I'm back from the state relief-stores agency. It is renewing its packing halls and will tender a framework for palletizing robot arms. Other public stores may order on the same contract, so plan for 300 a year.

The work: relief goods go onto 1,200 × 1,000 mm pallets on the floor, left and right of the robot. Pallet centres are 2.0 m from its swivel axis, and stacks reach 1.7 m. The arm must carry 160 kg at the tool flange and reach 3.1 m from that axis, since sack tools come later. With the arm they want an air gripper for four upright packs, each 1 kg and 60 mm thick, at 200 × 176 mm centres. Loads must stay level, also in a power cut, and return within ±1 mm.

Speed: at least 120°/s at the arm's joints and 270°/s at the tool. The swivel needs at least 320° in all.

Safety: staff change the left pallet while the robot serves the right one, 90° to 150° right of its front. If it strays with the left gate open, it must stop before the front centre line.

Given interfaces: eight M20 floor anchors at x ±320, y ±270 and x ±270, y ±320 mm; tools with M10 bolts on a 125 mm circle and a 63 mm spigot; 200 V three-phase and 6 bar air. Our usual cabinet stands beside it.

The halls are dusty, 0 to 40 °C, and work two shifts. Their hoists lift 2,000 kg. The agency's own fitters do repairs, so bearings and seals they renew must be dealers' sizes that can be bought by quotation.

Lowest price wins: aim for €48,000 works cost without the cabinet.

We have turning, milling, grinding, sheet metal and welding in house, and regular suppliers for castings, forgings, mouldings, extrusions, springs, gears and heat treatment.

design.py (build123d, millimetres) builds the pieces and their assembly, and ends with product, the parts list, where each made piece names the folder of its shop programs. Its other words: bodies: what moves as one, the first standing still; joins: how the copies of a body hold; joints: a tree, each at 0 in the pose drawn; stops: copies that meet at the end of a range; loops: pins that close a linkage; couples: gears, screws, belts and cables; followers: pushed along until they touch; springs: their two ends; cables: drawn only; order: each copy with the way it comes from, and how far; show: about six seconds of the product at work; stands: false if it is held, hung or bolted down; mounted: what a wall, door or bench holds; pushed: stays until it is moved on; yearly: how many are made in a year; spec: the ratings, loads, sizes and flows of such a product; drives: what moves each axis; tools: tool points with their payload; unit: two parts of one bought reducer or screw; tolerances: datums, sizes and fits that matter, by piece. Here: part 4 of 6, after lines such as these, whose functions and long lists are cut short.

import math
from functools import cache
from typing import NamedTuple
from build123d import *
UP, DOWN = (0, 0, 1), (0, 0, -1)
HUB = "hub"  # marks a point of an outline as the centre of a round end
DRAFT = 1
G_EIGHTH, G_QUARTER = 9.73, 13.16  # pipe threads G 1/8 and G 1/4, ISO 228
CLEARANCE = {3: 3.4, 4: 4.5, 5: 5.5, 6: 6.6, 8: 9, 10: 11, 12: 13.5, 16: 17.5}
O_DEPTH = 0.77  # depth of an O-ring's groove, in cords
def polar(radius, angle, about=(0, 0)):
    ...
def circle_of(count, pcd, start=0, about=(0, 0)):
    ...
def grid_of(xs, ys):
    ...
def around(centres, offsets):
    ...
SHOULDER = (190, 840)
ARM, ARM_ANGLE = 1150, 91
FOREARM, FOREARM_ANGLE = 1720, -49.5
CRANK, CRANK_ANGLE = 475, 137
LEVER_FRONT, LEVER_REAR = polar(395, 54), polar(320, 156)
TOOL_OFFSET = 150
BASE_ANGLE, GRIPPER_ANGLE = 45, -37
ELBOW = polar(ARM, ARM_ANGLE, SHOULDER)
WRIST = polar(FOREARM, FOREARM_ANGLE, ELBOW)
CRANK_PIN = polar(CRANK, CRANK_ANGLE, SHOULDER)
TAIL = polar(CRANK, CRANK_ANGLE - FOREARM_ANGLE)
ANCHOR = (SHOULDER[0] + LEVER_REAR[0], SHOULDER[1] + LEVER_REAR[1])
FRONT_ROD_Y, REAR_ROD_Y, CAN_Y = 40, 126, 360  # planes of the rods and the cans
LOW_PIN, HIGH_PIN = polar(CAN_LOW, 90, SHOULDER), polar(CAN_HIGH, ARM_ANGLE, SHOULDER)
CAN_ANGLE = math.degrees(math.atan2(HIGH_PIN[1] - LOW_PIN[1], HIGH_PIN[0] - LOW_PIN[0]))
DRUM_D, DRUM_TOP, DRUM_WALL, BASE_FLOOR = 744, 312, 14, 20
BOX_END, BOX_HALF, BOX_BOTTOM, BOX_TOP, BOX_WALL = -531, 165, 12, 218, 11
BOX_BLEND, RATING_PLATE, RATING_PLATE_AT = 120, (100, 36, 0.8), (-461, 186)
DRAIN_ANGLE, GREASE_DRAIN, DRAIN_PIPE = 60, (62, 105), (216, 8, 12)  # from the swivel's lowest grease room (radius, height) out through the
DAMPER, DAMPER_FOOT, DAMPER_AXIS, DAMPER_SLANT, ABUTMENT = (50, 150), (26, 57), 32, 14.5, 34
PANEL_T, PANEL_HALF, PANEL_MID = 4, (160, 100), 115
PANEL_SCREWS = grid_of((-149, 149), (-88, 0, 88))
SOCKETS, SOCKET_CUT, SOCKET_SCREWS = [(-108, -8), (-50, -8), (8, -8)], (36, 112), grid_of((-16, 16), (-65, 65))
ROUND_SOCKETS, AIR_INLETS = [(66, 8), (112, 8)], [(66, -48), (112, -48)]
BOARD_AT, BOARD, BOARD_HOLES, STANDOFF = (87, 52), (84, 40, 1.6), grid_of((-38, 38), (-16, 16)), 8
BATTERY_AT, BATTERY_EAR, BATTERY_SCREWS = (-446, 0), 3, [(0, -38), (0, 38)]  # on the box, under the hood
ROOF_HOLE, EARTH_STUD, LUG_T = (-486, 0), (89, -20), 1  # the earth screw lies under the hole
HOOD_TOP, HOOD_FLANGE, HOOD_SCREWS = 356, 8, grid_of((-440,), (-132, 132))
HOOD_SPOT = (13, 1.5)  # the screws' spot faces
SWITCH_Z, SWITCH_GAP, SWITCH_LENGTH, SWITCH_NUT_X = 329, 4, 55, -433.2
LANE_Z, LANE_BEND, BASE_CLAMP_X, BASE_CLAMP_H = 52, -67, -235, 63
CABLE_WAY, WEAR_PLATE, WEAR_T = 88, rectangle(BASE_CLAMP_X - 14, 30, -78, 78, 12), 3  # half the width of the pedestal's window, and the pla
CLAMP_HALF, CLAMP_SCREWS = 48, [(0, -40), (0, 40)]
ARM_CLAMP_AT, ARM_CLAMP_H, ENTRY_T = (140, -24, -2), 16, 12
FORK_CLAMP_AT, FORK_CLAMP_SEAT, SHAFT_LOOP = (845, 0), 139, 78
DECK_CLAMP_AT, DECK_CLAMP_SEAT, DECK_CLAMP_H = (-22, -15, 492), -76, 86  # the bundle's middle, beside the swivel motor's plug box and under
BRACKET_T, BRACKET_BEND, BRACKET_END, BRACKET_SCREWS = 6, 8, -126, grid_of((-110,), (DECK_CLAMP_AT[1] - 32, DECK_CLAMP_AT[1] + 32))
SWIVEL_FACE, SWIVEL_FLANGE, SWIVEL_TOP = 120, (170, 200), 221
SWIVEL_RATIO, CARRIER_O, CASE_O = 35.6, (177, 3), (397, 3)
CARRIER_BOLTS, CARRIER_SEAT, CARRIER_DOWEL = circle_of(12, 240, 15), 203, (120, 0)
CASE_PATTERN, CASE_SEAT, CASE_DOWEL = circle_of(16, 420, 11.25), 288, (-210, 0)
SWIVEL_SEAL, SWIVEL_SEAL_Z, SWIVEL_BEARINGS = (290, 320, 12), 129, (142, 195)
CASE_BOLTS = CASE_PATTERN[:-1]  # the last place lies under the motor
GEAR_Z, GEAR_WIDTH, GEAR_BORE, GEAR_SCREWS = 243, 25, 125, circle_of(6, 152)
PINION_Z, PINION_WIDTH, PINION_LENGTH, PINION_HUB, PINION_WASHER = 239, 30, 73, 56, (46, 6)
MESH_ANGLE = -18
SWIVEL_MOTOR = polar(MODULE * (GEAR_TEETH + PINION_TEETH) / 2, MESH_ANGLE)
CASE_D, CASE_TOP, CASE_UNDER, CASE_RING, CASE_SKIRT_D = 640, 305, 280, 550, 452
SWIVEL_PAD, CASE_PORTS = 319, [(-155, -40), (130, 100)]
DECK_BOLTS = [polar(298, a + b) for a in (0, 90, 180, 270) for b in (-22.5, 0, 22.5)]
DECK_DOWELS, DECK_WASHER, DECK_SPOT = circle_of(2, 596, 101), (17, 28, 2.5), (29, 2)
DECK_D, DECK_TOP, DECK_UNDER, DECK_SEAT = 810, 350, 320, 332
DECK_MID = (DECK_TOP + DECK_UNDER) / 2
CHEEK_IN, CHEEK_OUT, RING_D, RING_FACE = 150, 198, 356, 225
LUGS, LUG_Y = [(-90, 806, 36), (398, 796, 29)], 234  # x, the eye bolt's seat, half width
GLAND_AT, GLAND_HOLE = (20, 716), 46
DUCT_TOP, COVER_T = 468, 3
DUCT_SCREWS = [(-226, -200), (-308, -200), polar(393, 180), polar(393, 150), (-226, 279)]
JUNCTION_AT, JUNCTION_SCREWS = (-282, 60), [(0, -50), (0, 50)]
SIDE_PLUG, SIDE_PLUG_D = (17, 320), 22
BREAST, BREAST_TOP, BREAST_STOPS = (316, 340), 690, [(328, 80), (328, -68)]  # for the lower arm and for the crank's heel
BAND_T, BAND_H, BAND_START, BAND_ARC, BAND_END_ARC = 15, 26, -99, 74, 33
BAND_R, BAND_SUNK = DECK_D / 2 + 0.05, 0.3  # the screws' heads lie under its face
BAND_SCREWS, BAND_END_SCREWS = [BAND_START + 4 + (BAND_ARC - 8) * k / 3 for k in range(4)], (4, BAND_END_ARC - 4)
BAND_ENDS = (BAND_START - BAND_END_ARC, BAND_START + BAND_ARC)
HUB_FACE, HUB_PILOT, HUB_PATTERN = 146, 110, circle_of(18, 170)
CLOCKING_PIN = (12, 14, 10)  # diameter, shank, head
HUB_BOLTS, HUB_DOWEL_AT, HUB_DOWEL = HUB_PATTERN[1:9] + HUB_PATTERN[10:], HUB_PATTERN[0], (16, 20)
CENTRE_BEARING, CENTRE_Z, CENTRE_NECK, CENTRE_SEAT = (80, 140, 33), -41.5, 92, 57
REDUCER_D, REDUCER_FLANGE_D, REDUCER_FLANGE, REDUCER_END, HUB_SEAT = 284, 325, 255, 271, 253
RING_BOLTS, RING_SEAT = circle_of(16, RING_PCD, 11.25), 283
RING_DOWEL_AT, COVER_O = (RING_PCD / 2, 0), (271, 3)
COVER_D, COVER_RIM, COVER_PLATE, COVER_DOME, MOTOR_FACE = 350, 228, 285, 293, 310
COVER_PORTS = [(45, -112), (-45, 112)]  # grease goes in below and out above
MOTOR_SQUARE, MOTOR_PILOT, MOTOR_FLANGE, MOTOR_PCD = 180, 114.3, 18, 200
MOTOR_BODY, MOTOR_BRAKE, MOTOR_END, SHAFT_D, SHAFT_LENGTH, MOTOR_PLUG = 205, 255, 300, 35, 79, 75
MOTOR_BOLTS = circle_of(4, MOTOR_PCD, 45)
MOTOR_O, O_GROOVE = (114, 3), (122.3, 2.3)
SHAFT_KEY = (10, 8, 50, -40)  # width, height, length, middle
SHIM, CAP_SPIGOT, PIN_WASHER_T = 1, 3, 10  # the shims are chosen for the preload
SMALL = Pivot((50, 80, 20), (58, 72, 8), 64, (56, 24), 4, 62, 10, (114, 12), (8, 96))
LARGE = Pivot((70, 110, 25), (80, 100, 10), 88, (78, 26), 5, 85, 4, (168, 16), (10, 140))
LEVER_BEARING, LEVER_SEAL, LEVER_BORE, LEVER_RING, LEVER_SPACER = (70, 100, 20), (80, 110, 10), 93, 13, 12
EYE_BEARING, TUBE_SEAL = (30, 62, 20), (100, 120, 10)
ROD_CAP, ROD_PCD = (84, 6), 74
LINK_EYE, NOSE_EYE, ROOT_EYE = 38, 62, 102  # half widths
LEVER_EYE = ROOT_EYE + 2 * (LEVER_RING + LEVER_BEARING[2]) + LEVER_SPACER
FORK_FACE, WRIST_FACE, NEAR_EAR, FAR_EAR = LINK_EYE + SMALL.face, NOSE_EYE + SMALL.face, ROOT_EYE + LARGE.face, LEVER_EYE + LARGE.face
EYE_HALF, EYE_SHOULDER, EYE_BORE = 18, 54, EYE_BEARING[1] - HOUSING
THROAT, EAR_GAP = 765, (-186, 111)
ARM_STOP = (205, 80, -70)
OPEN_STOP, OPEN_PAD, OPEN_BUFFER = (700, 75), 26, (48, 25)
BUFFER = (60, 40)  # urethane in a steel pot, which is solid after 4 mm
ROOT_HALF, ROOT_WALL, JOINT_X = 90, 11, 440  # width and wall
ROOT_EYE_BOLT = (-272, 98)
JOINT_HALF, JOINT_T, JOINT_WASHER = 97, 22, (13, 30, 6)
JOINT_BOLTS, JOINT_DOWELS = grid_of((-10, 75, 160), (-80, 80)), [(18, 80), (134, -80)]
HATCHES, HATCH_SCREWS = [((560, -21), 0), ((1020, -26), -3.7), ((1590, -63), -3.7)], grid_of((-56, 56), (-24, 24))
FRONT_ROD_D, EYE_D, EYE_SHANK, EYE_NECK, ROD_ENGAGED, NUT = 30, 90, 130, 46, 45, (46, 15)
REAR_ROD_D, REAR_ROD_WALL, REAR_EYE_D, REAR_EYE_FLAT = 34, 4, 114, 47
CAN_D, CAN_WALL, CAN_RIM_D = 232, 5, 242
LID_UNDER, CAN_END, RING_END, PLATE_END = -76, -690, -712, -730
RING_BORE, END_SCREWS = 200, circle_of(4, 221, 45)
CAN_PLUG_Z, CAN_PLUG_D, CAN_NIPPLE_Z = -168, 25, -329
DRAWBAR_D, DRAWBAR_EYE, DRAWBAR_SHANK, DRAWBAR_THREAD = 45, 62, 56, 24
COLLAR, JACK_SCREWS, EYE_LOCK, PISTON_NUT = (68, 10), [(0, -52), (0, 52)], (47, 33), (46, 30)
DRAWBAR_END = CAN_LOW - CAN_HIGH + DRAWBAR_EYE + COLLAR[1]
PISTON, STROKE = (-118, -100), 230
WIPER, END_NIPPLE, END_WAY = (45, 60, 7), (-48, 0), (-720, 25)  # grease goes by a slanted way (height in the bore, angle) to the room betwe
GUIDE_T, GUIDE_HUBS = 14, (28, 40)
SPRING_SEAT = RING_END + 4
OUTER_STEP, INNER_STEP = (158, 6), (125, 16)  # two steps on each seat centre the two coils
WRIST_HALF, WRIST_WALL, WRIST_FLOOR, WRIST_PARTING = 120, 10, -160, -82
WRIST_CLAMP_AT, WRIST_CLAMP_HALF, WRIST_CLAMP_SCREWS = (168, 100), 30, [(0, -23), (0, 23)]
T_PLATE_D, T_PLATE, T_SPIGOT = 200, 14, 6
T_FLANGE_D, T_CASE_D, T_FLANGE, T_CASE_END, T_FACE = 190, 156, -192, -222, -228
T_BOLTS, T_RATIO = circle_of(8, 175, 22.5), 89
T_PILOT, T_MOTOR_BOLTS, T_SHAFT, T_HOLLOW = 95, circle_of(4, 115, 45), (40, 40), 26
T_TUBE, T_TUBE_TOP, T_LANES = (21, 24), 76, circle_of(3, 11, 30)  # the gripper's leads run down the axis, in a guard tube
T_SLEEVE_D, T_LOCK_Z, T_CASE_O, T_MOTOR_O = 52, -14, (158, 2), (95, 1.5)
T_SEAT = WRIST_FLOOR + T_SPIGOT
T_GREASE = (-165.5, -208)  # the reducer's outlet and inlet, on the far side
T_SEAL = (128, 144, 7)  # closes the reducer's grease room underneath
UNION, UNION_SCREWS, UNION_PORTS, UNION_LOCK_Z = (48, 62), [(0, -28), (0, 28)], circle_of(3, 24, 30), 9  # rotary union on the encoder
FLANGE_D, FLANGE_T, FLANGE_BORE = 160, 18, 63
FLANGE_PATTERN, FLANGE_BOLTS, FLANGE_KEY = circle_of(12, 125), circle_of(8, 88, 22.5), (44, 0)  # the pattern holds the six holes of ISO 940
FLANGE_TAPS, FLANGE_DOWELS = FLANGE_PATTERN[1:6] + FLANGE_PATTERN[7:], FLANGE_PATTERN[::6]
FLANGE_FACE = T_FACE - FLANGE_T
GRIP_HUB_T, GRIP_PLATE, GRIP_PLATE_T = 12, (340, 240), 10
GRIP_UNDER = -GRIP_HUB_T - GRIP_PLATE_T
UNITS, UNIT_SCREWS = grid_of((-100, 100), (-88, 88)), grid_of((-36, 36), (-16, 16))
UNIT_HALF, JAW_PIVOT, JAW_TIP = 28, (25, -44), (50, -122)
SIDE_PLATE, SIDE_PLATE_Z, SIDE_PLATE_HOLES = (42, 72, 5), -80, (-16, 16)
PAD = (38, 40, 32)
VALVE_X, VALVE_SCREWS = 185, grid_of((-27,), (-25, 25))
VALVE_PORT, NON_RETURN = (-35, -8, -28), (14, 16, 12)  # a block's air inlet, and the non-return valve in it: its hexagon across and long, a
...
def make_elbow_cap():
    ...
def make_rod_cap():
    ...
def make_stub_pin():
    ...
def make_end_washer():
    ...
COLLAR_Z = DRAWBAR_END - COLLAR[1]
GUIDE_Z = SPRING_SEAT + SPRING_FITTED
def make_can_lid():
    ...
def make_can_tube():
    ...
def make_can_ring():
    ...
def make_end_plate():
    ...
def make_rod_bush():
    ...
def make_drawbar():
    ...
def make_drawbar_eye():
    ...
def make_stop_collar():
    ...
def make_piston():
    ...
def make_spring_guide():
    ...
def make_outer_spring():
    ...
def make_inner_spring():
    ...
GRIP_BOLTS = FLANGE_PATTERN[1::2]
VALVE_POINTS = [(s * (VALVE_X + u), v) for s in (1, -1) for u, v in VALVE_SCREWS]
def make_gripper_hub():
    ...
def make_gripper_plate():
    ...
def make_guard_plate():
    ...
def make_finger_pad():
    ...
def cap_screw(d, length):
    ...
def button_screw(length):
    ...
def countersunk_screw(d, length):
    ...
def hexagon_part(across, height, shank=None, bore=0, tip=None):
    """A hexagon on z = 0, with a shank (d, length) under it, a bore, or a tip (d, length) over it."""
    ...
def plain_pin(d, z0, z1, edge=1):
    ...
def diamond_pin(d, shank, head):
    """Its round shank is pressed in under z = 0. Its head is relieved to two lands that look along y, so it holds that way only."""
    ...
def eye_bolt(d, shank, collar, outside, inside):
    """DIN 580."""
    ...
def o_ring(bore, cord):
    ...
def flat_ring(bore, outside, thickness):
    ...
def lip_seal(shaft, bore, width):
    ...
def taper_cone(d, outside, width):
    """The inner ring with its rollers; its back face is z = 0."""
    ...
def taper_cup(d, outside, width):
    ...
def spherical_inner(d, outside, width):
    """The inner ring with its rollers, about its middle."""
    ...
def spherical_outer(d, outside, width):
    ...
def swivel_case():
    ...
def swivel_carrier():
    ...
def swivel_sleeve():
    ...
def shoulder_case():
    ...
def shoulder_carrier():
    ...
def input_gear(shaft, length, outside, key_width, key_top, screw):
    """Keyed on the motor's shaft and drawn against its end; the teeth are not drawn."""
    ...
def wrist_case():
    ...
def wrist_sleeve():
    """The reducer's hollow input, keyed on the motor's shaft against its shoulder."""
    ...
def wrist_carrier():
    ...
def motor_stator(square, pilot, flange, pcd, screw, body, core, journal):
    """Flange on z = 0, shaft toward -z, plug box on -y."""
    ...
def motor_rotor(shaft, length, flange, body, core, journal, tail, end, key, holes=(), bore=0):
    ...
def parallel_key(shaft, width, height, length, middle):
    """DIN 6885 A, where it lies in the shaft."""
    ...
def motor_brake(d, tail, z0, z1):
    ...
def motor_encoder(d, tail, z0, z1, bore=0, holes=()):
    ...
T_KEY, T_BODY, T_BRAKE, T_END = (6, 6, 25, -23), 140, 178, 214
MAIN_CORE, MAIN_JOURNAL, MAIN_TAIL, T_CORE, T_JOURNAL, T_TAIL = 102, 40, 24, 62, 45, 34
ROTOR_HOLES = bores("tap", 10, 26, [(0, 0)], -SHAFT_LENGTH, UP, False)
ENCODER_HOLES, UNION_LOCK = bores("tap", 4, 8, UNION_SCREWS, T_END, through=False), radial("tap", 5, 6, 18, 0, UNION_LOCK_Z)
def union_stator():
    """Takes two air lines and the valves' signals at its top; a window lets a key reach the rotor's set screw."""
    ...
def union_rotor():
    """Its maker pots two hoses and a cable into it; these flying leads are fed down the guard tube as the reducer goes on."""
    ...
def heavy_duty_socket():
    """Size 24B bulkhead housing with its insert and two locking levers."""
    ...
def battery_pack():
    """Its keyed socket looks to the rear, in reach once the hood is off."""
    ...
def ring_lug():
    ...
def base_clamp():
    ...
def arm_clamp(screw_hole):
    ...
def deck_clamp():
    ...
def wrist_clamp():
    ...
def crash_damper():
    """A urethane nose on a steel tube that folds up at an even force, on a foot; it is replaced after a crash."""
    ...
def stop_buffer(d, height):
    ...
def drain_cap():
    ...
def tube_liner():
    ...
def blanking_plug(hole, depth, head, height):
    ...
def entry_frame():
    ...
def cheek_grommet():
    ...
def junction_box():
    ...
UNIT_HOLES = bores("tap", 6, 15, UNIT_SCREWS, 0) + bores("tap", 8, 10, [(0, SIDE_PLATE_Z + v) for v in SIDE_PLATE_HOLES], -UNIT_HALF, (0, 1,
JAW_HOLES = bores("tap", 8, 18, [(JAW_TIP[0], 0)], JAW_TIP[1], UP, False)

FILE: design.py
VALVE_HOLES = bores("tap", 6, 15, VALVE_SCREWS, 0, through=False) + bores("tap", G_EIGHTH, 9, [VALVE_PORT[1:]], VALVE_PORT[0], (1, 0, 0), False)


def gripper_body():
    with BuildPart() as body:
        add(block(-46, 46, -UNIT_HALF, UNIT_HALF, -16, 0))
        extrude(SIDE_VIEW * outline([(-24, -118, 5), (24, -118, 5), (38, -10, 2), (-38, -10, 2)]), amount=UNIT_HALF, both=True)
        add(block(-50, 50, 10 - UNIT_HALF, UNIT_HALF - 10, -130, -16), mode=Mode.SUBTRACT)
        add([SIDE_VIEW * boss((s * JAW_PIVOT[0], JAW_PIVOT[1]), 12, -20, 20, 0) for s in (-1, 1)])
        add(cutters(UNIT_HOLES), mode=Mode.SUBTRACT)
    return body.part


def gripper_jaw():
    x, z = JAW_TIP
    with BuildPart() as jaw:
        extrude(SIDE_VIEW * outline([(*JAW_PIVOT, JAW_PIVOT[0] - 0.3, HUB), (x - 14, z, 2), (x + 14, z, 2)]), amount=UNIT_HALF - 10.1, both=True)
        add([SIDE_VIEW * boss(JAW_PIVOT, 12.1, -20, 20, 0), *cutters(JAW_HOLES)], mode=Mode.SUBTRACT)
    return jaw.part


def valve_block():
    with BuildPart() as valves:
        add(block(-35, 28, -38, 38, -44, 0))
        add([block(-20, 28, y - 16, y + 16, -80, -44) for y in (-20, 20)])
        add(cutters(VALVE_HOLES), mode=Mode.SUBTRACT)
    return valves.part


def non_return_valve():
    """Keeps the air in its valve block if the supply fails. The button underneath lets that air out by hand."""
    across, body, port = NON_RETURN
    with BuildPart() as valve:
        add(hexagon_part(across, body, (G_EIGHTH, 8), tip=(across - 2, port)))
        add(Solid.make_cylinder(3, across / 2 + 3, Plane((0, 0, body / 2), z_dir=(0, 1, 0))))
    return valve.part


# ---- Places

def link_frame(at, angle):
    return Location(Plane((at[0], 0, at[1]), x_dir=Vector(1, 0, 0).rotate(Axis.Y, -angle), z_dir=(0, -1, 0)))


def stand(at, up):
    return Location(Plane(at, z_dir=up))


def second_pin(pair, up):
    """The place of a diamond pin, its lands square to the line from the round pin."""
    return Location(Plane(pair[1], x_dir=Vector(pair[1]) - Vector(pair[0]), z_dir=up))


def spread(frame, points, level):
    return [frame * Pos(x, y, level) for x, y in points]


def on(body, *places):
    """Copies that a body carries."""
    return [(body, place) for entry in places for place in (entry if isinstance(entry, list) else [entry])]


FLIP, TURN_OVER = Rot(180, 0, 0), Rot(0, 180, 0)
HERE = Location()
AT_BASE = Rot(0, 0, BASE_ANGLE)
AT_PANEL = AT_BASE * Location(Plane((BOX_END, 0, PANEL_MID), x_dir=(0, -1, 0), z_dir=(-1, 0, 0)))
AT_BOARD = AT_PANEL * Pos(*BOARD_AT, -STANDOFF) * FLIP
AT_BATTERY, AT_BASE_CLAMP = AT_BASE * Pos(*BATTERY_AT, BOX_TOP), AT_BASE * Pos(BASE_CLAMP_X, 0, BASE_FLOOR + WEAR_T)
AT_LUGS = [AT_PANEL * Pos(*EARTH_STUD, 0) * FLIP * Rot(0, 0, 90), AT_BASE * Pos(*ROOF_HOLE, BOX_BOTTOM + BOX_WALL) * Rot(0, 0, -90)]
AT_SWITCH = AT_BASE * stand((-BAND_R - BAND_T - SWITCH_GAP, 0, SWITCH_Z), (1, 0, 0))
AT_MESH = Rot(0, 0, MESH_ANGLE)
AT_DAMPERS = [AT_BASE * frame for frame in DAMPERS]
AT_DRAIN = AT_BASE * stand((*polar(DRAIN_R + DRAIN_PIPE[0] - 12, DRAIN_ANGLE), GREASE_DRAIN[1]), (*polar(1, DRAIN_ANGLE), 0))
AT_RATING = AT_BASE * Pos(0, -BOX_HALF, BOX_BOTTOM + 4) * Rot(90 - DRAFT, 0, 0) * Pos(RATING_PLATE_AT[0], RATING_PLATE_AT[1] - BOX_BOTTOM - 4, 0)
AT_DECK_CLAMP = Location(Plane((DECK_CLAMP_SEAT, *DECK_CLAMP_AT[1:]), x_dir=DOWN, z_dir=(1, 0, 0)))
AT_ARM, AT_CRANK, AT_LINK = link_frame(SHOULDER, ARM_ANGLE), link_frame(SHOULDER, CRANK_ANGLE), link_frame(CRANK_PIN, ARM_ANGLE)
AT_FOREARM, AT_LEVER, AT_WRIST = link_frame(ELBOW, FOREARM_ANGLE), link_frame(ELBOW, 0), link_frame(WRIST, 0)
AT_WRIST_CLAMP = AT_WRIST * Pos(*WRIST_CLAMP_AT, WRIST_WALL - WRIST_HALF) * Rot(0, 0, 90)
AT_ELBOW = AT_ARM * Pos(ARM, 0, 0)
AT_CHEEKS = [link_frame(SHOULDER, 0), link_frame(SHOULDER, 0) * TURN_OVER]
AT_HUBS = [("crank", AT_CRANK), ("lower arm", AT_ARM * FLIP)]
AT_MOTORS = [Pos(*SWIVEL_MOTOR, SWIVEL_PAD) * Rot(0, 0, -90), *(cheek * Pos(0, 0, MOTOR_FACE) for cheek in AT_CHEEKS)]
AT_ROTORS = [("swivel rotor", Pos(*SWIVEL_MOTOR, SWIVEL_PAD) * AT_MESH), ("forearm rotor", AT_MOTORS[1]), ("lower arm rotor", AT_MOTORS[2])]
AT_PINION = AT_ROTORS[0][1] * Pos(0, 0, PINION_Z - SWIVEL_PAD)
AT_TOOL = Pos(WRIST[0] + TOOL_OFFSET, 0, WRIST[1])
AT_T_MOTOR = AT_TOOL * Pos(0, 0, T_SEAT)
AT_UNION = AT_T_MOTOR * Pos(0, 0, T_END)
AT_OUTPUT = AT_TOOL * Rot(0, 0, GRIPPER_ANGLE)
AT_GRIPPER = AT_OUTPUT * Pos(0, 0, FLANGE_FACE)
AT_UNITS = [AT_GRIPPER * Pos(x, y, GRIP_UNDER) * Rot(0, 0, 180 * (y > 0)) for x, y in UNITS]
AT_JAWS = [(f"jaw {k + 1}{side}", unit * Rot(0, 0, turn)) for k, unit in enumerate(AT_UNITS) for side, turn in (("a", 0), ("b", 180))]
AT_GUARDS = [unit * Pos(0, -UNIT_HALF, SIDE_PLATE_Z) * Rot(90, 0, 0) for unit in AT_UNITS]
AT_HATCHES = [AT_FOREARM * Location(plane) for plane in HATCH_PLANES]
AT_ARM_CLAMP, AT_ENTRIES = AT_ARM * Pos(*ARM_CLAMP_AT), [AT_FOREARM * entry.face for entry in (ROOT_CABLES, BEAM_CABLES)]
AT_FORK_CLAMP = AT_ARM * Pos(*FORK_CLAMP_AT, EAR_GAP[1]) * FLIP
AT_LEVER_SIDES = [AT_LEVER * Pos(0, 0, LEVER_MID) * side for side in (HERE, FLIP)]
AT_JOINT_BOLTS = [AT_FOREARM * stand((JOINT_X + JOINT_T, y, z), (1, 0, 0)) for y, z in JOINT_BOLTS]
AT_LIDS, AT_LOW_PINS = ([link_frame(pin, CAN_ANGLE) * side * Pos(0, 0, CAN_Y) for side in (HERE, FLIP)] for pin in (HIGH_PIN, LOW_PIN))
AT_CANS = [lid * Location(ALONG_X) for lid in AT_LIDS]
AT_FRONT_ROD = link_frame(around([ELBOW], [LEVER_FRONT])[0], FOREARM_ANGLE) * Pos(0, 0, -FRONT_ROD_Y)
AT_REAR_ROD = link_frame(ANCHOR, ARM_ANGLE) * Pos(0, 0, -REAR_ROD_Y)
ROD_EYES = [AT_FRONT_ROD, AT_FRONT_ROD * Pos(FOREARM, 0, 0) * Rot(0, 0, 180), AT_REAR_ROD * Pos(ARM, 0, 0) * Rot(0, 0, 180), AT_REAR_ROD]
# The eight small pivots: the body of the pin, the body of the eye, the middle of the bearing
STUBS = list(zip(("lever", "wrist", "lever", "turntable", "lower arm", "lower arm", "turntable", "turntable"),
                 ("front rod", "front rod", "rear rod", "rear rod", "can 1", "can 2", "drawbar 1", "drawbar 2"), ROD_EYES + AT_LIDS + AT_LOW_PINS))
STUB_WASHERS = [(pin, frame * Pos(0, 0, EYE_RING)) for pin, _, frame in STUBS]
# Both sides of the crank, tail and wrist pivots, and of the elbow: the body of the pin, the body of the fork, the side, the eye's face
PIVOTS = [(pin, fork, frame * side, eye) for pin, fork, frame, eye in (
    ("link", "crank", AT_CRANK * Pos(CRANK, 0, 0), LINK_EYE), ("link", "forearm", AT_FOREARM * Pos(*TAIL, 0), LINK_EYE),
    ("forearm", "wrist", AT_WRIST * Rot(0, 0, 45), NOSE_EYE)) for side in (HERE, FLIP)]
EARS = [("forearm", "lower arm", AT_ELBOW, ROOT_EYE), ("forearm", "lower arm", AT_ELBOW * FLIP, LEVER_EYE)]
SUNK_HEAD = 0.06  # a countersunk head, under its washer's face


def pivot_places(name, pivot, sides):
    """The stack in each ear, from the eye outward."""
    with_pin = lambda z, turn=HERE: [(pin, frame * Pos(0, 0, eye + z) * turn) for pin, _, frame, eye in sides]
    with_fork = lambda z, turn=HERE: [(fork, frame * Pos(0, 0, eye + z) * turn) for _, fork, frame, eye in sides]
    size, pcd = pivot.screws
    return {f"{name} spacer": with_pin(0), f"{name} seal": with_fork(pivot.inner - pivot.cage, FLIP), f"{name} shim": with_pin(pivot.spacer[1]),
            f"{name} bearing cone": with_pin(pivot.outer, FLIP), f"{name} bearing cup": with_fork(pivot.outer, FLIP),
            f"{name} washer": with_pin(pivot.outer), f"{name} pin screw": with_pin(pivot.outer + PIN_WASHER_T - SUNK_HEAD), f"{name} cap": with_fork(pivot.face),
            f"{name} cap screw": [(fork, place) for fork, cap in with_fork(pivot.face) for place in spread(cap, circle_of(4, pcd, 45), pivot.cap[1] - size)]}


def each_can(body, z=0):
    return [(f"{body} {k + 1}", can * Pos(0, 0, z)) for k, can in enumerate(AT_CANS)]


def in_groove(ring, z, way):
    return Pos(0, 0, z - way * O_DEPTH * ring[1] / 2)


def outward(radius, angle, z):
    """Standing on a round face about the z axis."""
    return stand((*polar(radius, angle), z), (*polar(1, angle), 0))


PLACES = {
    "Base": on("base", AT_BASE),
    "Connector plate": on("base", AT_PANEL),
    "Panel screw": on("base", spread(AT_PANEL, PANEL_SCREWS, PANEL_T)),
    "Cabinet socket": on("base", spread(AT_PANEL, SOCKETS, PANEL_T)),
    "Socket screw": on("base", spread(AT_PANEL, around(SOCKETS, SOCKET_SCREWS), PANEL_T + 4), spread(AT_BATTERY, BATTERY_SCREWS, BATTERY_EAR)),
    "Signal socket": on("base", spread(AT_PANEL, ROUND_SOCKETS, PANEL_T)),
    "Air inlet": on("base", spread(AT_PANEL, AIR_INLETS, PANEL_T)),
    "Standoff": on("base", spread(AT_BOARD, BOARD_HOLES, -STANDOFF - PANEL_T)),
    "Backup board": on("base", AT_BOARD),
    "Board screw": on("base", spread(AT_BOARD, BOARD_HOLES, BOARD[2])),
    "Battery pack": on("base", AT_BATTERY),
    "Earth stud": on("base", AT_LUGS[0] * Pos(0, 0, -PANEL_T)),
    "Earth lug": on("base", AT_LUGS),
    "Earth nut": on("base", AT_LUGS[0] * Pos(0, 0, LUG_T)),
    "Earth screw": on("base", AT_LUGS[1] * Pos(0, 0, LUG_T)),
    "Rating plate": on("base", AT_RATING),
    "Wear plate": on("base", AT_BASE * Pos(0, 0, BASE_FLOOR)),
    "Base cable clamp": on("base", AT_BASE_CLAMP),
    "Base clamp screw": on("base", spread(AT_BASE_CLAMP, CLAMP_SCREWS, BASE_CLAMP_H)),
    "Switch hood": on("base", AT_BASE),
    "Hood screw": on("base", spread(AT_BASE, HOOD_SCREWS, BOX_TOP + HOOD_FLANGE - HOOD_SPOT[1])),
    "Zone switch": on("base", AT_SWITCH),
    "Switch nut": on("base", AT_BASE * Location(Plane((SWITCH_NUT_X, 0, SWITCH_Z), x_dir=(0, 1, 0), z_dir=(-1, 0, 0)))),
    "Cable tube": on("base", AT_BASE),
    "Tube liner": on("base", AT_BASE),
    "Drain pipe": on("base", AT_DRAIN),
    "Drain cap": on("base", AT_DRAIN * Pos(0, 0, DRAIN_PIPE[1] + 2)),
    "Stop dog": on("stop dog", AT_BASE),
    "Crash damper": on("base", AT_DAMPERS),
    "Damper screw": on("base", [frame * Pos(*DAMPER_SCREW, DAMPER_FOOT[1] + 1) for frame in AT_DAMPERS]),
    "Swivel reducer carrier": on("base", AT_BASE),
    "Swivel reducer case": on("turntable", HERE),
    "Swivel main bearing": on("turntable", [Pos(0, 0, z) for z in SWIVEL_BEARINGS]),
    "Swivel output seal": on("turntable", Pos(0, 0, SWIVEL_SEAL_Z)),
    "Swivel input sleeve": on("centre gear", AT_MESH),
    "Carrier O-ring": on("base", in_groove(CARRIER_O, SWIVEL_FACE, -1)),
    "Case O-ring": on("turntable", in_groove(CASE_O, SWIVEL_FLANGE[1], 1)),
    "Carrier bolt": on("base", spread(AT_BASE, CARRIER_BOLTS, CARRIER_SEAT)),
    "Centre gear": on("centre gear", AT_MESH * Pos(0, 0, GEAR_Z)),
    "Gear screw": on("centre gear", spread(AT_MESH, GEAR_SCREWS, GEAR_Z + GEAR_WIDTH)),
    "Gear case": on("turntable", HERE),
    "Tube seal": on("turntable", Pos(0, 0, CASE_WEB) * FLIP),
    "Case bolt": on("turntable", spread(HERE, CASE_BOLTS, CASE_SEAT)),
    "Grease plug": on("turntable", spread(HERE, CASE_PORTS, CASE_WEB), *(spread(cheek, COVER_PORTS, COVER_DOME) for cheek in AT_CHEEKS)),
    "Dowel": on("turntable", Pos(*DECK_DOWELS[0], CASE_TOP - 14)) + on("forearm", AT_FOREARM * stand((JOINT_X - 14, *JOINT_DOWELS[0]), (1, 0, 0))),
    "Clocking pin": on("base", AT_BASE * Pos(*CARRIER_DOWEL, SWIVEL_FACE))
                    + on("turntable", Pos(*CASE_DOWEL, SWIVEL_FLANGE[1]) * FLIP, second_pin([(*p, CASE_TOP) for p in DECK_DOWELS], UP), [cheek * Pos(*RING_DOWEL_AT, RING_FACE) for cheek in AT_CHEEKS])
                    + on("forearm", AT_FOREARM * second_pin([(JOINT_X, *p) for p in JOINT_DOWELS], (1, 0, 0))),
    "Turntable": on("turntable", HERE),
    "Deck washer": on("turntable", spread(HERE, DECK_BOLTS, DECK_SEAT - DECK_SPOT[1])),
    "Deck bolt": on("turntable", spread(HERE, DECK_BOLTS, DECK_SEAT - DECK_SPOT[1] + DECK_WASHER[2])),
    "Harness bracket": on("turntable", HERE),
    "Deck cable clamp": on("turntable", AT_DECK_CLAMP),
    "Bracket screw": on("turntable", spread(AT_DECK_CLAMP * FLIP, CLAMP_SCREWS, BRACKET_T), spread(HERE, BRACKET_SCREWS, DECK_TOP + BRACKET_T)),
    "Rim band": on("turntable", Pos(0, 0, DECK_MID)),
    "Band screw": on("turntable", [outward(BAND_R + BAND_T - BAND_SUNK, a, DECK_MID) for a in BAND_SCREWS]),
    "Band end": on("turntable", [Pos(0, 0, DECK_MID) * Rot(0, 0, a) for a in BAND_ENDS]),
    "Band end screw": on("turntable", [outward(BAND_R + BAND_T - BAND_SUNK, a, DECK_MID) for a in BAND_END_PLACES]),
    "Side cover": on("turntable", Pos(0, 0, DECK_TOP + COVER_T) * FLIP),
    "Cover plug": on("turntable", Pos(SIDE_PLUG[0], -SIDE_PLUG[1], DECK_TOP + COVER_T)),
    "Far cover": on("turntable", Pos(0, 0, DECK_TOP)),
    "Duct cover": on("turntable", Pos(0, 0, DUCT_TOP)),
    "Junction box": on("turntable", Pos(*JUNCTION_AT, DUCT_TOP + COVER_T)),
    "Cover screw": on("turntable", spread(HERE, SIDE_POINTS, DECK_TOP + COVER_T), spread(HERE, DUCT_SCREWS, DUCT_TOP + COVER_T),
                      spread(Pos(*JUNCTION_AT, DUCT_TOP) * FLIP, JUNCTION_SCREWS, 0)) + on("forearm", *(spread(hatch, HATCH_SCREWS, COVER_T) for hatch in AT_HATCHES)),
    "Lifting eye": on("turntable", [Pos(x, s * LUG_Y, top) * Rot(0, 0, 50 * s * (x > 0)) for s in (-1, 1) for x, top, _ in LUGS]),
    "Cheek grommet": on("turntable", [link_frame(GLAND_AT, 0) * side * Pos(0, 0, CHEEK_OUT) for side in (HERE, FLIP)]),
    "Buffer": on("turntable", Pos(*BREAST_STOPS[0], BREAST_TOP)) + on("lower arm", AT_ARM * stand(ARM_STOP, (0, 1, 0))) + on("crank", AT_CRANK * stand(HORN_TIP, HORN_WAY))
              + on("lower arm", AT_ARM * BACK_BUFFER) + on("turntable", Pos(*BREAST_STOPS[1], BREAST_TOP)),
    "Opening buffer": on("lower arm", AT_ARM * OPEN_SEAT),
    "Main motor stator": on("turntable", AT_MOTORS),
    "Main motor brake": on("turntable", AT_MOTORS),
    "Main motor encoder": on("turntable", AT_MOTORS),
    "Main motor rotor": AT_ROTORS,
    "Shaft key": AT_ROTORS,
    "Motor O-ring": on("turntable", [motor * in_groove(MOTOR_O, 0, 1) for motor in AT_MOTORS]),
    "Motor bolt": on("turntable", *(spread(motor, MOTOR_BOLTS, MOTOR_FLANGE) for motor in AT_MOTORS)),
    "Pinion": on("swivel rotor", AT_PINION),
    "Pinion washer": on("swivel rotor", AT_PINION * FLIP),
    "Pinion screw": on("swivel rotor", AT_PINION * FLIP * Pos(0, 0, PINION_WASHER[1])),
    "Shoulder reducer case": on("turntable", AT_CHEEKS),
    "Shoulder main bearing": on("turntable", [cheek * Pos(0, 0, z) for cheek in AT_CHEEKS for z in (166, 230)]),
    "Shoulder output seal": on("turntable", [cheek * Pos(0, 0, 153) for cheek in AT_CHEEKS]),
    "Shoulder reducer carrier": AT_HUBS,
    "Shoulder input gear": AT_ROTORS[1:],
    "Input gear screw": [(body, rotor * Pos(0, 0, -1.4 * SHAFT_LENGTH) * FLIP) for body, rotor in AT_ROTORS[1:]],
    "Hub bolt": [(body, place) for body, hub in AT_HUBS for place in spread(hub, HUB_BOLTS, HUB_SEAT)],
    "Hub dowel": [(body, hub * Pos(*HUB_DOWEL_AT, HUB_FACE) * FLIP) for body, hub in AT_HUBS],
    "Cover O-ring": on("turntable", [cheek * in_groove(COVER_O, REDUCER_FLANGE, 1) for cheek in AT_CHEEKS]),
    "Motor cover": on("turntable", AT_CHEEKS),
    "Ring bolt": on("turntable", *(spread(cheek, RING_BOLTS, RING_SEAT) for cheek in AT_CHEEKS)),
    "Lower arm": on("lower arm", AT_ARM),
    "Crank": on("crank", AT_CRANK),
    "Centre shaft": on("crank", AT_CRANK),
    "Centre bearing inner": on("crank", AT_ARM * Pos(0, 0, CENTRE_Z)),
    "Centre bearing outer": on("lower arm", AT_ARM * Pos(0, 0, CENTRE_Z)),
    "Rear link": on("link", AT_LINK),
    "Forearm root": on("forearm", AT_FOREARM),
    "Forearm beam": on("forearm", AT_FOREARM),
    "Joint washer": on("forearm", AT_JOINT_BOLTS),
    "Joint bolt": on("forearm", [seat * Pos(0, 0, JOINT_WASHER[2]) for seat in AT_JOINT_BOLTS]),
    "Arm cable clamp": on("lower arm", AT_ARM_CLAMP),
    "Fork cable clamp": on("lower arm", AT_FORK_CLAMP),
    "Fork clamp screw": on("lower arm", spread(AT_ARM, FORK_CLAMP_POINTS, FORK_CLAMP_SEAT)),
    "Cable frame": on("forearm", AT_ENTRIES),
    "Clamp screw": on("lower arm", spread(AT_ARM_CLAMP, CLAMP_SCREWS, ARM_CLAMP_H)) + on("forearm", *(spread(entry, CLAMP_SCREWS, ENTRY_T) for entry in AT_ENTRIES)),
    "Hatch cover": on("forearm", AT_HATCHES),
    "Forearm eye bolt": on("forearm", AT_FOREARM * Pos(*ROOT_EYE_BOLT, FORK_FACE) * Rot(0, 0, -40)),
    "Link pin": [(pin, frame) for pin, _, frame, _ in PIVOTS[:4:2]],
    "Wrist pin": on("forearm", AT_WRIST),
    **pivot_places("Pivot", SMALL, PIVOTS),
    "Elbow pin": on("forearm", AT_ELBOW),
    **pivot_places("Elbow", LARGE, EARS),
    "Grease nipple": [(fork, frame * Pos(*NIPPLE_AT, eye + pivot.face + pivot.cap[1] - NIPPLE_SUNK)) for pivot, sides in ((SMALL, PIVOTS), (LARGE, EARS)) for _, fork, frame, eye in sides]
                     + on("lever", AT_LEVER * outward(*LEVER_NIPPLE)) + on("wrist", AT_TOOL * outward(T_CASE_D / 2, 90, T_GREASE[1]))
                     + [(body, can * at) for at in (Pos(*END_NIPPLE, PLATE_END) * FLIP, outward(CAN_D / 2, -90, CAN_NIPPLE_Z)) for body, can in each_can("can")],
    "Elbow lever": on("lever", AT_LEVER),
    "Lever spacer": on("forearm", AT_LEVER_SIDES[0]),
    "Lever bearing cone": on("forearm", [side * Pos(0, 0, LEVER_CONE_AT) * FLIP for side in AT_LEVER_SIDES]),
    "Lever bearing cup": on("lever", [side * Pos(0, 0, LEVER_CONE_AT) * FLIP for side in AT_LEVER_SIDES]),
    "Lever sleeve": on("forearm", [side * Pos(0, 0, LEVER_CONE_AT) for side in AT_LEVER_SIDES]),
    "Lever seal": on("lever", [side * Pos(0, 0, LEVER_SEAL_AT) for side in AT_LEVER_SIDES]),
    "Stub pin": [(pin, frame) for pin, _, frame in STUBS],
    "Eye bearing inner": [(pin, frame) for pin, _, frame in STUBS],
    "Eye bearing outer": [(eye, frame) for _, eye, frame in STUBS],
    "End washer": STUB_WASHERS,
    "Washer screw": [(pin, washer * Pos(0, 0, WASHER_T - SUNK_HEAD)) for pin, washer in STUB_WASHERS],
    "Rod cap": [(eye, frame * Pos(0, 0, EYE_HALF)) for _, eye, frame in STUBS[:4]],
    "Rod cap screw": [(eye, place) for _, eye, frame in STUBS[:4] for place in spread(frame, circle_of(4, ROD_PCD, 45), EYE_HALF + ROD_CAP[1])],
    "Rod eye": on("front rod", ROD_EYES[0]),
    "Coarse rod eye": on("front rod", ROD_EYES[1]),
    "Front rod": on("front rod", AT_FRONT_ROD * stand((EYE_SHANK - ROD_ENGAGED, 0, 0), (1, 0, 0))),
    "Lock nut": on("front rod", ROD_EYES[0] * stand((EYE_SHANK, 0, 0), (1, 0, 0))),
    "Coarse lock nut": on("front rod", ROD_EYES[1] * stand((EYE_SHANK, 0, 0), (1, 0, 0))),
    "Rear eye": on("rear rod", ROD_EYES[2:]),

    "Rear rod": on("rear rod", AT_REAR_ROD * stand((REAR_EYE_FLAT, 0, 0), (1, 0, 0))),
    "Can lid": [(f"can {k + 1}", lid) for k, lid in enumerate(AT_LIDS)],
    "Can tube": each_can("can"),
    "Can plug": [(body, can * outward(CAN_D / 2, -90, CAN_PLUG_Z)) for body, can in each_can("can")],
    "Can ring": each_can("can"),
    "End plate": each_can("can"),
    "End plate screw": [(body, place * FLIP) for body, can in each_can("can") for place in spread(can, END_SCREWS, PLATE_END)],
    "Rod bush": each_can("can"),
    "Rod wiper": [(body, can * FLIP) for body, can in each_can("can", PLATE_END + WIPER[2])],
    "Drawbar": each_can("drawbar"),
    "Piston": each_can("drawbar"),
    "Piston nut": each_can("drawbar", PISTON[1]),
    "Stop collar": each_can("drawbar", COLLAR_Z),
    "Jack screw": [(body, place * FLIP) for body, can in each_can("drawbar") for place in spread(can, JACK_SCREWS, DRAWBAR_END - 20)],
    "Drawbar eye": [(f"drawbar {k + 1}", eye) for k, eye in enumerate(AT_LOW_PINS)],
    "Eye set screw": [(f"drawbar {k + 1}", eye * stand((EYE_LOCK[0], DRAWBAR_THREAD / 2 + 16, 0), (0, 1, 0))) for k, eye in enumerate(AT_LOW_PINS)],
    "Spring guide": each_can("guide", GUIDE_Z),
    "Outer spring": each_can("can", SPRING_SEAT) + each_can("can", GUIDE_Z + GUIDE_T),
    "Inner spring": each_can("can", SPRING_SEAT + OUTER_STEP[1]) + each_can("can", GUIDE_Z + GUIDE_T + OUTER_STEP[1]),
    "Wrist housing": on("wrist", AT_WRIST),
    "Wrist cable clamp": on("wrist", AT_WRIST_CLAMP),
    "Wrist clamp screw": on("wrist", spread(AT_WRIST_CLAMP * FLIP, WRIST_CLAMP_SCREWS, WRIST_WALL)),
    "Wrist motor plate": on("wrist", AT_TOOL),
    "Vent plug": on("wrist", AT_TOOL * outward(T_PLATE_D / 2, 90, T_GREASE[0])),
    "Wrist motor stator": on("wrist", AT_T_MOTOR),
    "Wrist motor brake": on("wrist", AT_T_MOTOR),
    "Wrist motor encoder": on("wrist", AT_T_MOTOR),
    "Wrist motor rotor": on("tool rotor", AT_T_MOTOR),
    "Rotary union stator": on("wrist", AT_UNION),
    "Rotary union rotor": on("tool", AT_UNION),
    "Union screw": on("wrist", spread(AT_UNION, UNION_SCREWS, 4)),
    "Union set screw": on("tool", AT_UNION * outward(T_TUBE[1] / 2 + 6, 0, UNION_LOCK_Z)),
    "Wrist key": on("tool rotor", AT_T_MOTOR),
    "Wrist input sleeve": on("tool rotor", AT_T_MOTOR),
    "Sleeve set screw": on("tool rotor", AT_T_MOTOR * stand((-T_SLEEVE_D / 2, 0, T_LOCK_Z), (-1, 0, 0))),
    "Wrist motor O-ring": on("wrist", AT_TOOL * in_groove(T_MOTOR_O, T_SEAT, 1)),
    "Wrist case O-ring": on("wrist", AT_TOOL * in_groove(T_CASE_O, WRIST_FLOOR - T_PLATE, 1)),
    "Wrist motor screw": on("wrist", spread(AT_T_MOTOR, T_MOTOR_BOLTS, 10)),
    "Wrist reducer case": on("wrist", AT_TOOL),
    "Wrist reducer carrier": on("tool", AT_OUTPUT),
    "Wrist output seal": on("wrist", AT_TOOL * Pos(0, 0, T_CASE_END)),
    "Wrist bolt": on("wrist", spread(AT_TOOL * FLIP, T_BOLTS, -T_FLANGE)),
    "Tool flange": on("tool", AT_GRIPPER),
    "Flange dowel": on("tool", AT_GRIPPER * Pos(*FLANGE_KEY, FLANGE_T) * FLIP),
    "Flange bolt": on("tool", spread(AT_GRIPPER * FLIP, FLANGE_BOLTS, -11)),
    "Tool dowel": on("tool", spread(AT_GRIPPER, FLANGE_DOWELS[:1], -GRIP_HUB_T)),
    "Gripper hub": on("tool", AT_GRIPPER),
    "Gripper plate": on("tool", AT_GRIPPER * Pos(0, 0, GRIP_UNDER)),
    "Gripper bolt": on("tool", [place * FLIP for place in spread(AT_GRIPPER, GRIP_BOLTS, GRIP_UNDER)]),
    "Gripper body": on("tool", AT_UNITS),
    "Gripper jaw": AT_JAWS,
    "Valve block": on("tool", [AT_GRIPPER * Rot(0, 0, turn) * Pos(VALVE_X, 0, GRIP_UNDER) for turn in (0, 180)]),
    "Non-return valve": on("tool", [AT_GRIPPER * Rot(0, 0, turn) * Pos(VALVE_X, 0, GRIP_UNDER) * Location(Plane(VALVE_PORT, x_dir=(0, 1, 0), z_dir=(-1, 0, 0))) for turn in (0, 180)]),
    "Unit screw": on("tool", spread(AT_GRIPPER, around(UNITS, UNIT_SCREWS) + VALVE_POINTS, -GRIP_HUB_T)),
    "Guard plate": on("tool", AT_GUARDS),
    "Guard screw": on("tool", *(spread(guard, grid_of((0,), SIDE_PLATE_HOLES), SIDE_PLATE[2]) for guard in AT_GUARDS)),
    "Finger pad": [(body, jaw * Pos(JAW_TIP[0], 0, JAW_TIP[1]) * FLIP) for body, jaw in AT_JAWS],
    "Pad screw": [(body, jaw * Pos(JAW_TIP[0], 0, JAW_TIP[1] - PAD[2] + 16) * FLIP) for body, jaw in AT_JAWS],
}


def placed(name, piece):
    return [place * piece for _, place in PLACES[name]]


if __name__ == "__main__":
    assembly = Compound(children=[
        *placed("Base", make_base()),  # Base
        *placed("Connector plate", make_connector_plate()),  # Connector plate
        *placed("Panel screw", cap_screw(6, 12)),  # Panel screw
        *placed("Cabinet socket", heavy_duty_socket()),  # Cabinet socket
        *placed("Socket screw", cap_screw(4, 8)),  # Socket screw
        *placed("Signal socket", hexagon_part(32, 6, (25, 18), tip=(27, 18))),  # Signal socket
        *placed("Air inlet", hexagon_part(27, 10, (22, 18), 9, (20, 14))),  # Air inlet
        *placed("Standoff", turned([(1.5, 0), (2.1, 0), (2.1, STANDOFF + PANEL_T), (1.5, STANDOFF + PANEL_T)])),  # Standoff
        *placed("Backup board", make_backup_board()),  # Backup board
        *placed("Board screw", cap_screw(3, 6)),  # Board screw
        *placed("Battery pack", battery_pack()),  # Battery pack
        *placed("Earth stud", plain_pin(6, 0, 12, 0.6)),  # Earth stud
        *placed("Earth lug", ring_lug()),  # Earth lug
        *placed("Earth nut", hexagon_part(10, 5.2, bore=6)),  # Earth nut
        *placed("Earth screw", cap_screw(6, 10)),  # Earth screw
        *placed("Rating plate", extrude(RectangleRounded(*RATING_PLATE[:2], 2), RATING_PLATE[2])),  # Rating plate
        *placed("Wear plate", make_wear_plate()),  # Wear plate
        *placed("Base cable clamp", base_clamp()),  # Base cable clamp
        *placed("Base clamp screw", cap_screw(6, 80)),  # Base clamp screw
        *placed("Switch hood", make_switch_hood()),  # Switch hood
        *placed("Hood screw", cap_screw(6, 16)),  # Hood screw
        *placed("Zone switch", plain_pin(18, -SWITCH_LENGTH, 0)),  # Zone switch
        *placed("Switch nut", hexagon_part(24, 4, bore=18)),  # Switch nut
        *placed("Cable tube", make_cable_tube()),  # Cable tube
        *placed("Tube liner", tube_liner()),  # Tube liner
        *placed("Drain pipe", hexagon_part(17, DRAIN_PIPE[1], (G_QUARTER, DRAIN_PIPE[0]), 8, (G_QUARTER, DRAIN_PIPE[2]))),  # Drain pipe
        *placed("Drain cap", drain_cap()),  # Drain cap
        *placed("Stop dog", make_stop_dog()),  # Stop dog
        *placed("Crash damper", crash_damper()),  # Crash damper
        *placed("Damper screw", cap_screw(8, 70)),  # Damper screw
        *placed("Swivel reducer carrier", swivel_carrier()),  # Swivel reducer carrier
        *placed("Swivel reducer case", swivel_case()),  # Swivel reducer case
        *placed("Swivel main bearing", turned(sleeve(276, 320, 0, 20, 1))),  # Swivel main bearing
        *placed("Swivel output seal", lip_seal(*SWIVEL_SEAL)),  # Swivel output seal
        *placed("Swivel input sleeve", swivel_sleeve()),  # Swivel input sleeve
        *placed("Carrier O-ring", o_ring(*CARRIER_O)),  # Carrier O-ring
        *placed("Case O-ring", o_ring(*CASE_O)),  # Case O-ring
        *placed("Carrier bolt", cap_screw(16, 110)),  # Carrier bolt
        *placed("Centre gear", make_centre_gear()),  # Centre gear
        *placed("Gear screw", cap_screw(8, 40)),  # Gear screw
        *placed("Gear case", make_gear_case()),  # Gear case
        *placed("Tube seal", lip_seal(*TUBE_SEAL)),  # Tube seal
        *placed("Case bolt", cap_screw(12, 110)),  # Case bolt
        *placed("Grease plug", plain_pin(10, -12, 0, 0.6)),  # Grease plug
        *placed("Dowel", plain_pin(12, 0, 24)),  # Dowel
        *placed("Clocking pin", diamond_pin(*CLOCKING_PIN)),  # Clocking pin
        *placed("Turntable", make_turntable()),  # Turntable
        *placed("Deck washer", flat_ring(*DECK_WASHER)),  # Deck washer
        *placed("Deck bolt", cap_screw(16, 50)),  # Deck bolt
        *placed("Harness bracket", make_harness_bracket()),  # Harness bracket
        *placed("Deck cable clamp", deck_clamp()),  # Deck cable clamp
        *placed("Bracket screw", cap_screw(6, 16)),  # Bracket screw
        *placed("Rim band", make_rim_band()),  # Rim band
        *placed("Band screw", countersunk_screw(6, 25)),  # Band screw
        *placed("Band end", make_band_end()),  # Band end
        *placed("Band end screw", countersunk_screw(6, 25)),  # Band end screw
        *placed("Side cover", make_side_cover()),  # Side cover
        *placed("Cover plug", blanking_plug(SIDE_PLUG_D + 0.8, COVER_T, 44, 3)),  # Cover plug
        *placed("Far cover", make_far_cover()),  # Far cover
        *placed("Duct cover", make_duct_cover()),  # Duct cover
        *placed("Junction box", junction_box()),  # Junction box
        *placed("Cover screw", button_screw(12)),  # Cover screw
        *placed("Lifting eye", eye_bolt(20, 30, 40, 72, 40)),  # Lifting eye
        *placed("Cheek grommet", cheek_grommet()),  # Cheek grommet
        *placed("Buffer", stop_buffer(*BUFFER)),  # Buffer
        *placed("Opening buffer", stop_buffer(*OPEN_BUFFER)),  # Opening buffer
        *placed("Main motor stator", motor_stator(MOTOR_SQUARE, MOTOR_PILOT, MOTOR_FLANGE, MOTOR_PCD, 12, MOTOR_BODY, MAIN_CORE, MAIN_JOURNAL)),  # Main motor stator
        *placed("Main motor brake", motor_brake(156, MAIN_TAIL, MOTOR_BODY, MOTOR_BRAKE)),  # Main motor brake
        *placed("Main motor encoder", motor_encoder(84, MAIN_TAIL, MOTOR_BRAKE, MOTOR_END)),  # Main motor encoder
        *placed("Main motor rotor", motor_rotor(SHAFT_D, SHAFT_LENGTH, MOTOR_FLANGE, MOTOR_BODY, MAIN_CORE, MAIN_JOURNAL, MAIN_TAIL, MOTOR_END, SHAFT_KEY, ROTOR_HOLES)),  # Main motor rotor
        *placed("Shaft key", parallel_key(SHAFT_D, *SHAFT_KEY)),  # Shaft key
        *placed("Motor O-ring", o_ring(*MOTOR_O)),  # Motor O-ring
        *placed("Motor bolt", cap_screw(12, 35)),  # Motor bolt
        *placed("Pinion", make_pinion()),  # Pinion
        *placed("Pinion washer", make_pinion_washer()),  # Pinion washer
        *placed("Pinion screw", cap_screw(10, 25)),  # Pinion screw
        *placed("Shoulder reducer case", shoulder_case()),  # Shoulder reducer case
        *placed("Shoulder main bearing", turned(sleeve(216, 260, 0, 20, 1))),  # Shoulder main bearing
        *placed("Shoulder output seal", lip_seal(245, 260, 11)),  # Shoulder output seal
        *placed("Shoulder reducer carrier", shoulder_carrier()),  # Shoulder reducer carrier
        *placed("Shoulder input gear", input_gear(SHAFT_D, SHAFT_LENGTH, 55, SHAFT_KEY[0], KEYWAY_TOP, 10)),  # Shoulder input gear
        *placed("Input gear screw", cap_screw(10, 50)),  # Input gear screw
        *placed("Hub bolt", cap_screw(16, 140)),  # Hub bolt
        *placed("Hub dowel", diamond_pin(*HUB_DOWEL, HUB_DOWEL[1])),  # Hub dowel
        *placed("Cover O-ring", o_ring(*COVER_O)),  # Cover O-ring
        *placed("Motor cover", make_motor_cover()),  # Motor cover
        *placed("Ring bolt", cap_screw(12, 80)),  # Ring bolt
        *placed("Lower arm", make_lower_arm()),  # Lower arm
        *placed("Crank", make_crank()),  # Crank
        *placed("Centre shaft", make_centre_shaft()),  # Centre shaft
        *placed("Centre bearing inner", spherical_inner(*CENTRE_BEARING)),  # Centre bearing inner
        *placed("Centre bearing outer", spherical_outer(*CENTRE_BEARING)),  # Centre bearing outer
        *placed("Rear link", make_rear_link()),  # Rear link
        *placed("Forearm root", make_forearm_root()),  # Forearm root
        *placed("Forearm beam", make_forearm_beam()),  # Forearm beam
        *placed("Joint washer", flat_ring(*JOINT_WASHER)),  # Joint washer
        *placed("Joint bolt", cap_screw(12, 50)),  # Joint bolt
        *placed("Arm cable clamp", arm_clamp(CLEARANCE[6])),  # Arm cable clamp
        *placed("Fork cable clamp", arm_clamp(6)),  # Fork cable clamp
        *placed("Fork clamp screw", cap_screw(6, 40)),  # Fork clamp screw
        *placed("Cable frame", entry_frame()),  # Cable frame
        *placed("Clamp screw", cap_screw(6, 25)),  # Clamp screw
        *placed("Hatch cover", make_hatch_cover()),  # Hatch cover
        *placed("Forearm eye bolt", eye_bolt(12, 17, 30, 54, 30)),  # Forearm eye bolt
        *placed("Link pin", make_link_pin()),  # Link pin
        *placed("Wrist pin", make_wrist_pin()),  # Wrist pin
        *placed("Pivot spacer", make_pivot_spacer()),  # Pivot spacer
        *placed("Pivot seal", lip_seal(*SMALL.seal)),  # Pivot seal
        *placed("Pivot bearing cone", taper_cone(*SMALL.bearing)),  # Pivot bearing cone
        *placed("Pivot bearing cup", taper_cup(*SMALL.bearing)),  # Pivot bearing cup
        *placed("Pivot shim", flat_ring(SMALL.bearing[0] + 0.1, SMALL.spacer[0], SHIM)),  # Pivot shim
        *placed("Pivot washer", make_pivot_washer()),  # Pivot washer
        *placed("Pivot pin screw", countersunk_screw(12, 30)),  # Pivot pin screw
        *placed("Pivot cap", make_pivot_cap()),  # Pivot cap
        *placed("Pivot cap screw", cap_screw(8, 20)),  # Pivot cap screw
        *placed("Grease nipple", hexagon_part(7, 3, (6, 6))),  # Grease nipple
        *placed("Elbow pin", make_elbow_pin()),  # Elbow pin
        *placed("Elbow spacer", make_elbow_spacer()),  # Elbow spacer
        *placed("Elbow seal", lip_seal(*LARGE.seal)),  # Elbow seal
        *placed("Elbow bearing cone", taper_cone(*LARGE.bearing)),  # Elbow bearing cone
        *placed("Elbow bearing cup", taper_cup(*LARGE.bearing)),  # Elbow bearing cup
        *placed("Elbow shim", flat_ring(LARGE.bearing[0] + 0.1, LARGE.spacer[0], SHIM)),  # Elbow shim
        *placed("Elbow washer", make_elbow_washer()),  # Elbow washer
        *placed("Elbow pin screw", countersunk_screw(12, 30)),  # Elbow pin screw
        *placed("Elbow cap", make_elbow_cap()),  # Elbow cap
        *placed("Elbow cap screw", cap_screw(10, 25)),  # Elbow cap screw
        *placed("Elbow lever", make_elbow_lever()),  # Elbow lever
        *placed("Lever spacer", make_lever_spacer()),  # Lever spacer
        *placed("Lever bearing cone", taper_cone(*LEVER_BEARING)),  # Lever bearing cone
        *placed("Lever bearing cup", taper_cup(*LEVER_BEARING)),  # Lever bearing cup
        *placed("Lever sleeve", make_lever_sleeve()),  # Lever sleeve
        *placed("Lever seal", lip_seal(*LEVER_SEAL)),  # Lever seal
        *placed("Stub pin", make_stub_pin()),  # Stub pin
        *placed("Eye bearing inner", spherical_inner(*EYE_BEARING)),  # Eye bearing inner
        *placed("Eye bearing outer", spherical_outer(*EYE_BEARING)),  # Eye bearing outer
        *placed("End washer", make_end_washer()),  # End washer
        *placed("Washer screw", countersunk_screw(12, 80)),  # Washer screw
        *placed("Rod cap", make_rod_cap()),  # Rod cap
        *placed("Rod cap screw", cap_screw(5, 16)),  # Rod cap screw
        *placed("Rod eye", make_rod_eye()),  # Rod eye
        *placed("Coarse rod eye", make_coarse_rod_eye()),  # Coarse rod eye
        *placed("Front rod", make_front_rod()),  # Front rod
        *placed("Lock nut", hexagon_part(*NUT, bore=30)),  # Lock nut
        *placed("Coarse lock nut", hexagon_part(*NUT, bore=30)),  # Coarse lock nut
        *placed("Rear eye", make_rear_eye()),  # Rear eye
        *placed("Rear rod", make_rear_rod()),  # Rear rod
        *placed("Can lid", make_can_lid()),  # Can lid
        *placed("Can tube", make_can_tube()),  # Can tube
        *placed("Can plug", blanking_plug(CAN_PLUG_D + 0.8, 8, 40, 9)),  # Can plug
        *placed("Can ring", make_can_ring()),  # Can ring
        *placed("End plate", make_end_plate()),  # End plate
        *placed("End plate screw", cap_screw(10, 30)),  # End plate screw
        *placed("Rod bush", make_rod_bush()),  # Rod bush
        *placed("Rod wiper", lip_seal(*WIPER)),  # Rod wiper
        *placed("Drawbar", make_drawbar()),  # Drawbar
        *placed("Piston", make_piston()),  # Piston
        *placed("Piston nut", hexagon_part(*PISTON_NUT, bore=30)),  # Piston nut
        *placed("Stop collar", make_stop_collar()),  # Stop collar
        *placed("Jack screw", plain_pin(10, -20, 0, 0.6)),  # Jack screw
        *placed("Drawbar eye", make_drawbar_eye()),  # Drawbar eye
        *placed("Eye set screw", plain_pin(6, -16, 0, 0.6)),  # Eye set screw
        *placed("Spring guide", make_spring_guide()),  # Spring guide
        *placed("Outer spring", make_outer_spring()),  # Outer spring
        *placed("Inner spring", make_inner_spring()),  # Inner spring
        *placed("Wrist housing", make_wrist_housing()),  # Wrist housing
        *placed("Wrist cable clamp", wrist_clamp()),  # Wrist cable clamp
        *placed("Wrist clamp screw", cap_screw(6, 25)),  # Wrist clamp screw
        *placed("Wrist motor plate", make_wrist_motor_plate()),  # Wrist motor plate
        *placed("Vent plug", plain_pin(6, -8, 0, 0.6)),  # Vent plug
        *placed("Wrist motor stator", motor_stator(100, T_PILOT, 10, 115, 6, T_BODY, T_CORE, T_JOURNAL)),  # Wrist motor stator
        *placed("Wrist motor brake", motor_brake(92, T_TAIL, T_BODY, T_BRAKE)),  # Wrist motor brake
        *placed("Wrist motor encoder", motor_encoder(72, T_TAIL, T_BRAKE, T_END, T_HOLLOW, ENCODER_HOLES)),  # Wrist motor encoder
        *placed("Wrist motor rotor", motor_rotor(*T_SHAFT, 10, T_BODY, T_CORE, T_JOURNAL, T_TAIL, T_END, T_KEY, bore=T_HOLLOW)),  # Wrist motor rotor
        *placed("Rotary union stator", union_stator()),  # Rotary union stator
        *placed("Rotary union rotor", union_rotor()),  # Rotary union rotor
        *placed("Union screw", cap_screw(4, 10)),  # Union screw
        *placed("Union set screw", plain_pin(5, -6, 0, 0.6)),  # Union set screw
        *placed("Wrist key", parallel_key(T_SHAFT[0], *T_KEY)),  # Wrist key
        *placed("Wrist input sleeve", wrist_sleeve()),  # Wrist input sleeve
        *placed("Sleeve set screw", plain_pin(5, -6, 0, 0.6)),  # Sleeve set screw
        *placed("Wrist motor O-ring", o_ring(*T_MOTOR_O)),  # Wrist motor O-ring
        *placed("Wrist case O-ring", o_ring(*T_CASE_O)),  # Wrist case O-ring
        *placed("Wrist motor screw", cap_screw(6, 16)),  # Wrist motor screw
        *placed("Wrist reducer case", wrist_case()),  # Wrist reducer case
        *placed("Wrist reducer carrier", wrist_carrier()),  # Wrist reducer carrier
        *placed("Wrist output seal", lip_seal(*T_SEAL)),  # Wrist output seal
        *placed("Wrist bolt", cap_screw(8, 50)),  # Wrist bolt
        *placed("Tool flange", make_tool_flange()),  # Tool flange
        *placed("Flange dowel", diamond_pin(8, 8, 7)),  # Flange dowel
        *placed("Flange bolt", cap_screw(10, 20)),  # Flange bolt
        *placed("Tool dowel", plain_pin(10, 0, 20)),  # Tool dowel
        *placed("Gripper hub", make_gripper_hub()),  # Gripper hub
        *placed("Gripper plate", make_gripper_plate()),  # Gripper plate
        *placed("Gripper bolt", cap_screw(10, 35)),  # Gripper bolt
        *placed("Gripper body", gripper_body()),  # Gripper body
        *placed("Gripper jaw", gripper_jaw()),  # Gripper jaw
        *placed("Valve block", valve_block()),  # Valve block
        *placed("Non-return valve", non_return_valve()),  # Non-return valve
        *placed("Unit screw", cap_screw(6, 20)),  # Unit screw
        *placed("Guard plate", make_guard_plate()),  # Guard plate
        *placed("Guard screw", cap_screw(8, 14)),  # Guard screw
        *placed("Finger pad", make_finger_pad()),  # Finger pad
        *placed("Pad screw", cap_screw(8, 30)),  # Pad screw
    ])


# ---- The product

GREY, LIGHT, DARK, BLACK, ORANGE, BLACK_STEEL = "#9b958d paint", "#aaa49b paint", "#5b585a paint", "#211f27 paint", "#c9561d paint", "blackened steel"
MAIN_MOTOR = "AC servo motor 200 V 5.5 kW, 35 N m rated at 1500 rpm, 100 peak, 4000 rpm at most, with 24 V spring brake of 72 N m and absolute encoder"
WRIST_MOTOR = "hollow-shaft AC servo motor 200 V 1 kW, 3.2 N m rated, 9.5 peak, 5000 rpm, with 24 V spring brake and absolute encoder"
SWIVEL_REDUCER = "hollow cycloidal reducer, frame 320, 35.6:1, 3130 N m, with main bearings and output seal"
SHOULDER_REDUCER = "two-stage cycloidal reducer, frame 500, 159:1, 4900 N m, with main bearings for 11000 N m of tilt, output seal and input gear"
WRIST_REDUCER = "hollow cycloidal reducer, frame 25, 89:1, 410 N m, with main bearings, output seal, input sleeve and sealed guard tube"
AIR_GRIPPER = "pneumatic angular gripper actuator: double-acting cylinder, bore 40, with rack and pinion, 6 bar"
ROTARY_UNION = "rotary union with slip ring: two air passages for 10 bar and six rings 24 V 2 A; push-in ports and a keyed socket on the stator, flying leads on the rotor (two 6 mm hoses, a 6 mm cable with an M8 plug)"
CENTRE_ROLLERS = "sealed spherical roller bearing 22216, 80 x 140 x 33, greased for life"


def made(folder, material, finish, threads=()):
    return {"folder": folder, "material": material, "finish": finish, **({"threads": threads} if threads else {})}


def bought(name, grams, finish, material="steel", threads=()):
    return {"bought": name, "grams": grams, "finish": finish, "material": material, **({"threads": threads} if threads else {})}


def copies(name, first=1, last=None):
    return [f"{name}-{k}" for k in range(first, (last or len(PLACES[name])) + 1)]


def run(name, k, size):
    """The k-th set of so many copies."""
    return copies(name, size * (k - 1) + 1, size * k)


def nth(k, *names):
    return [f"{name}-{k}" for name in names]


def place_of(copy):
    name, _, k = copy.rpartition("-")
    return PLACES[name][int(k) - 1][1]


def point(frame, x=0, y=0, z=0):
    return tuple((frame * Pos(x, y, z)).position)


def way(frame, x=0, y=0, z=1):
    return tuple((frame * Pos(x, y, z)).position - frame.position)


def put(names, travel=60, source=None):
    """One step; without a source the copies come from their own +z, and with a negative travel from their -z."""
    names = [names] if isinstance(names, str) else names
    return {"put": names, "from": source or way(place_of(names[0]), z=math.copysign(1, travel)), "travel": abs(travel)}
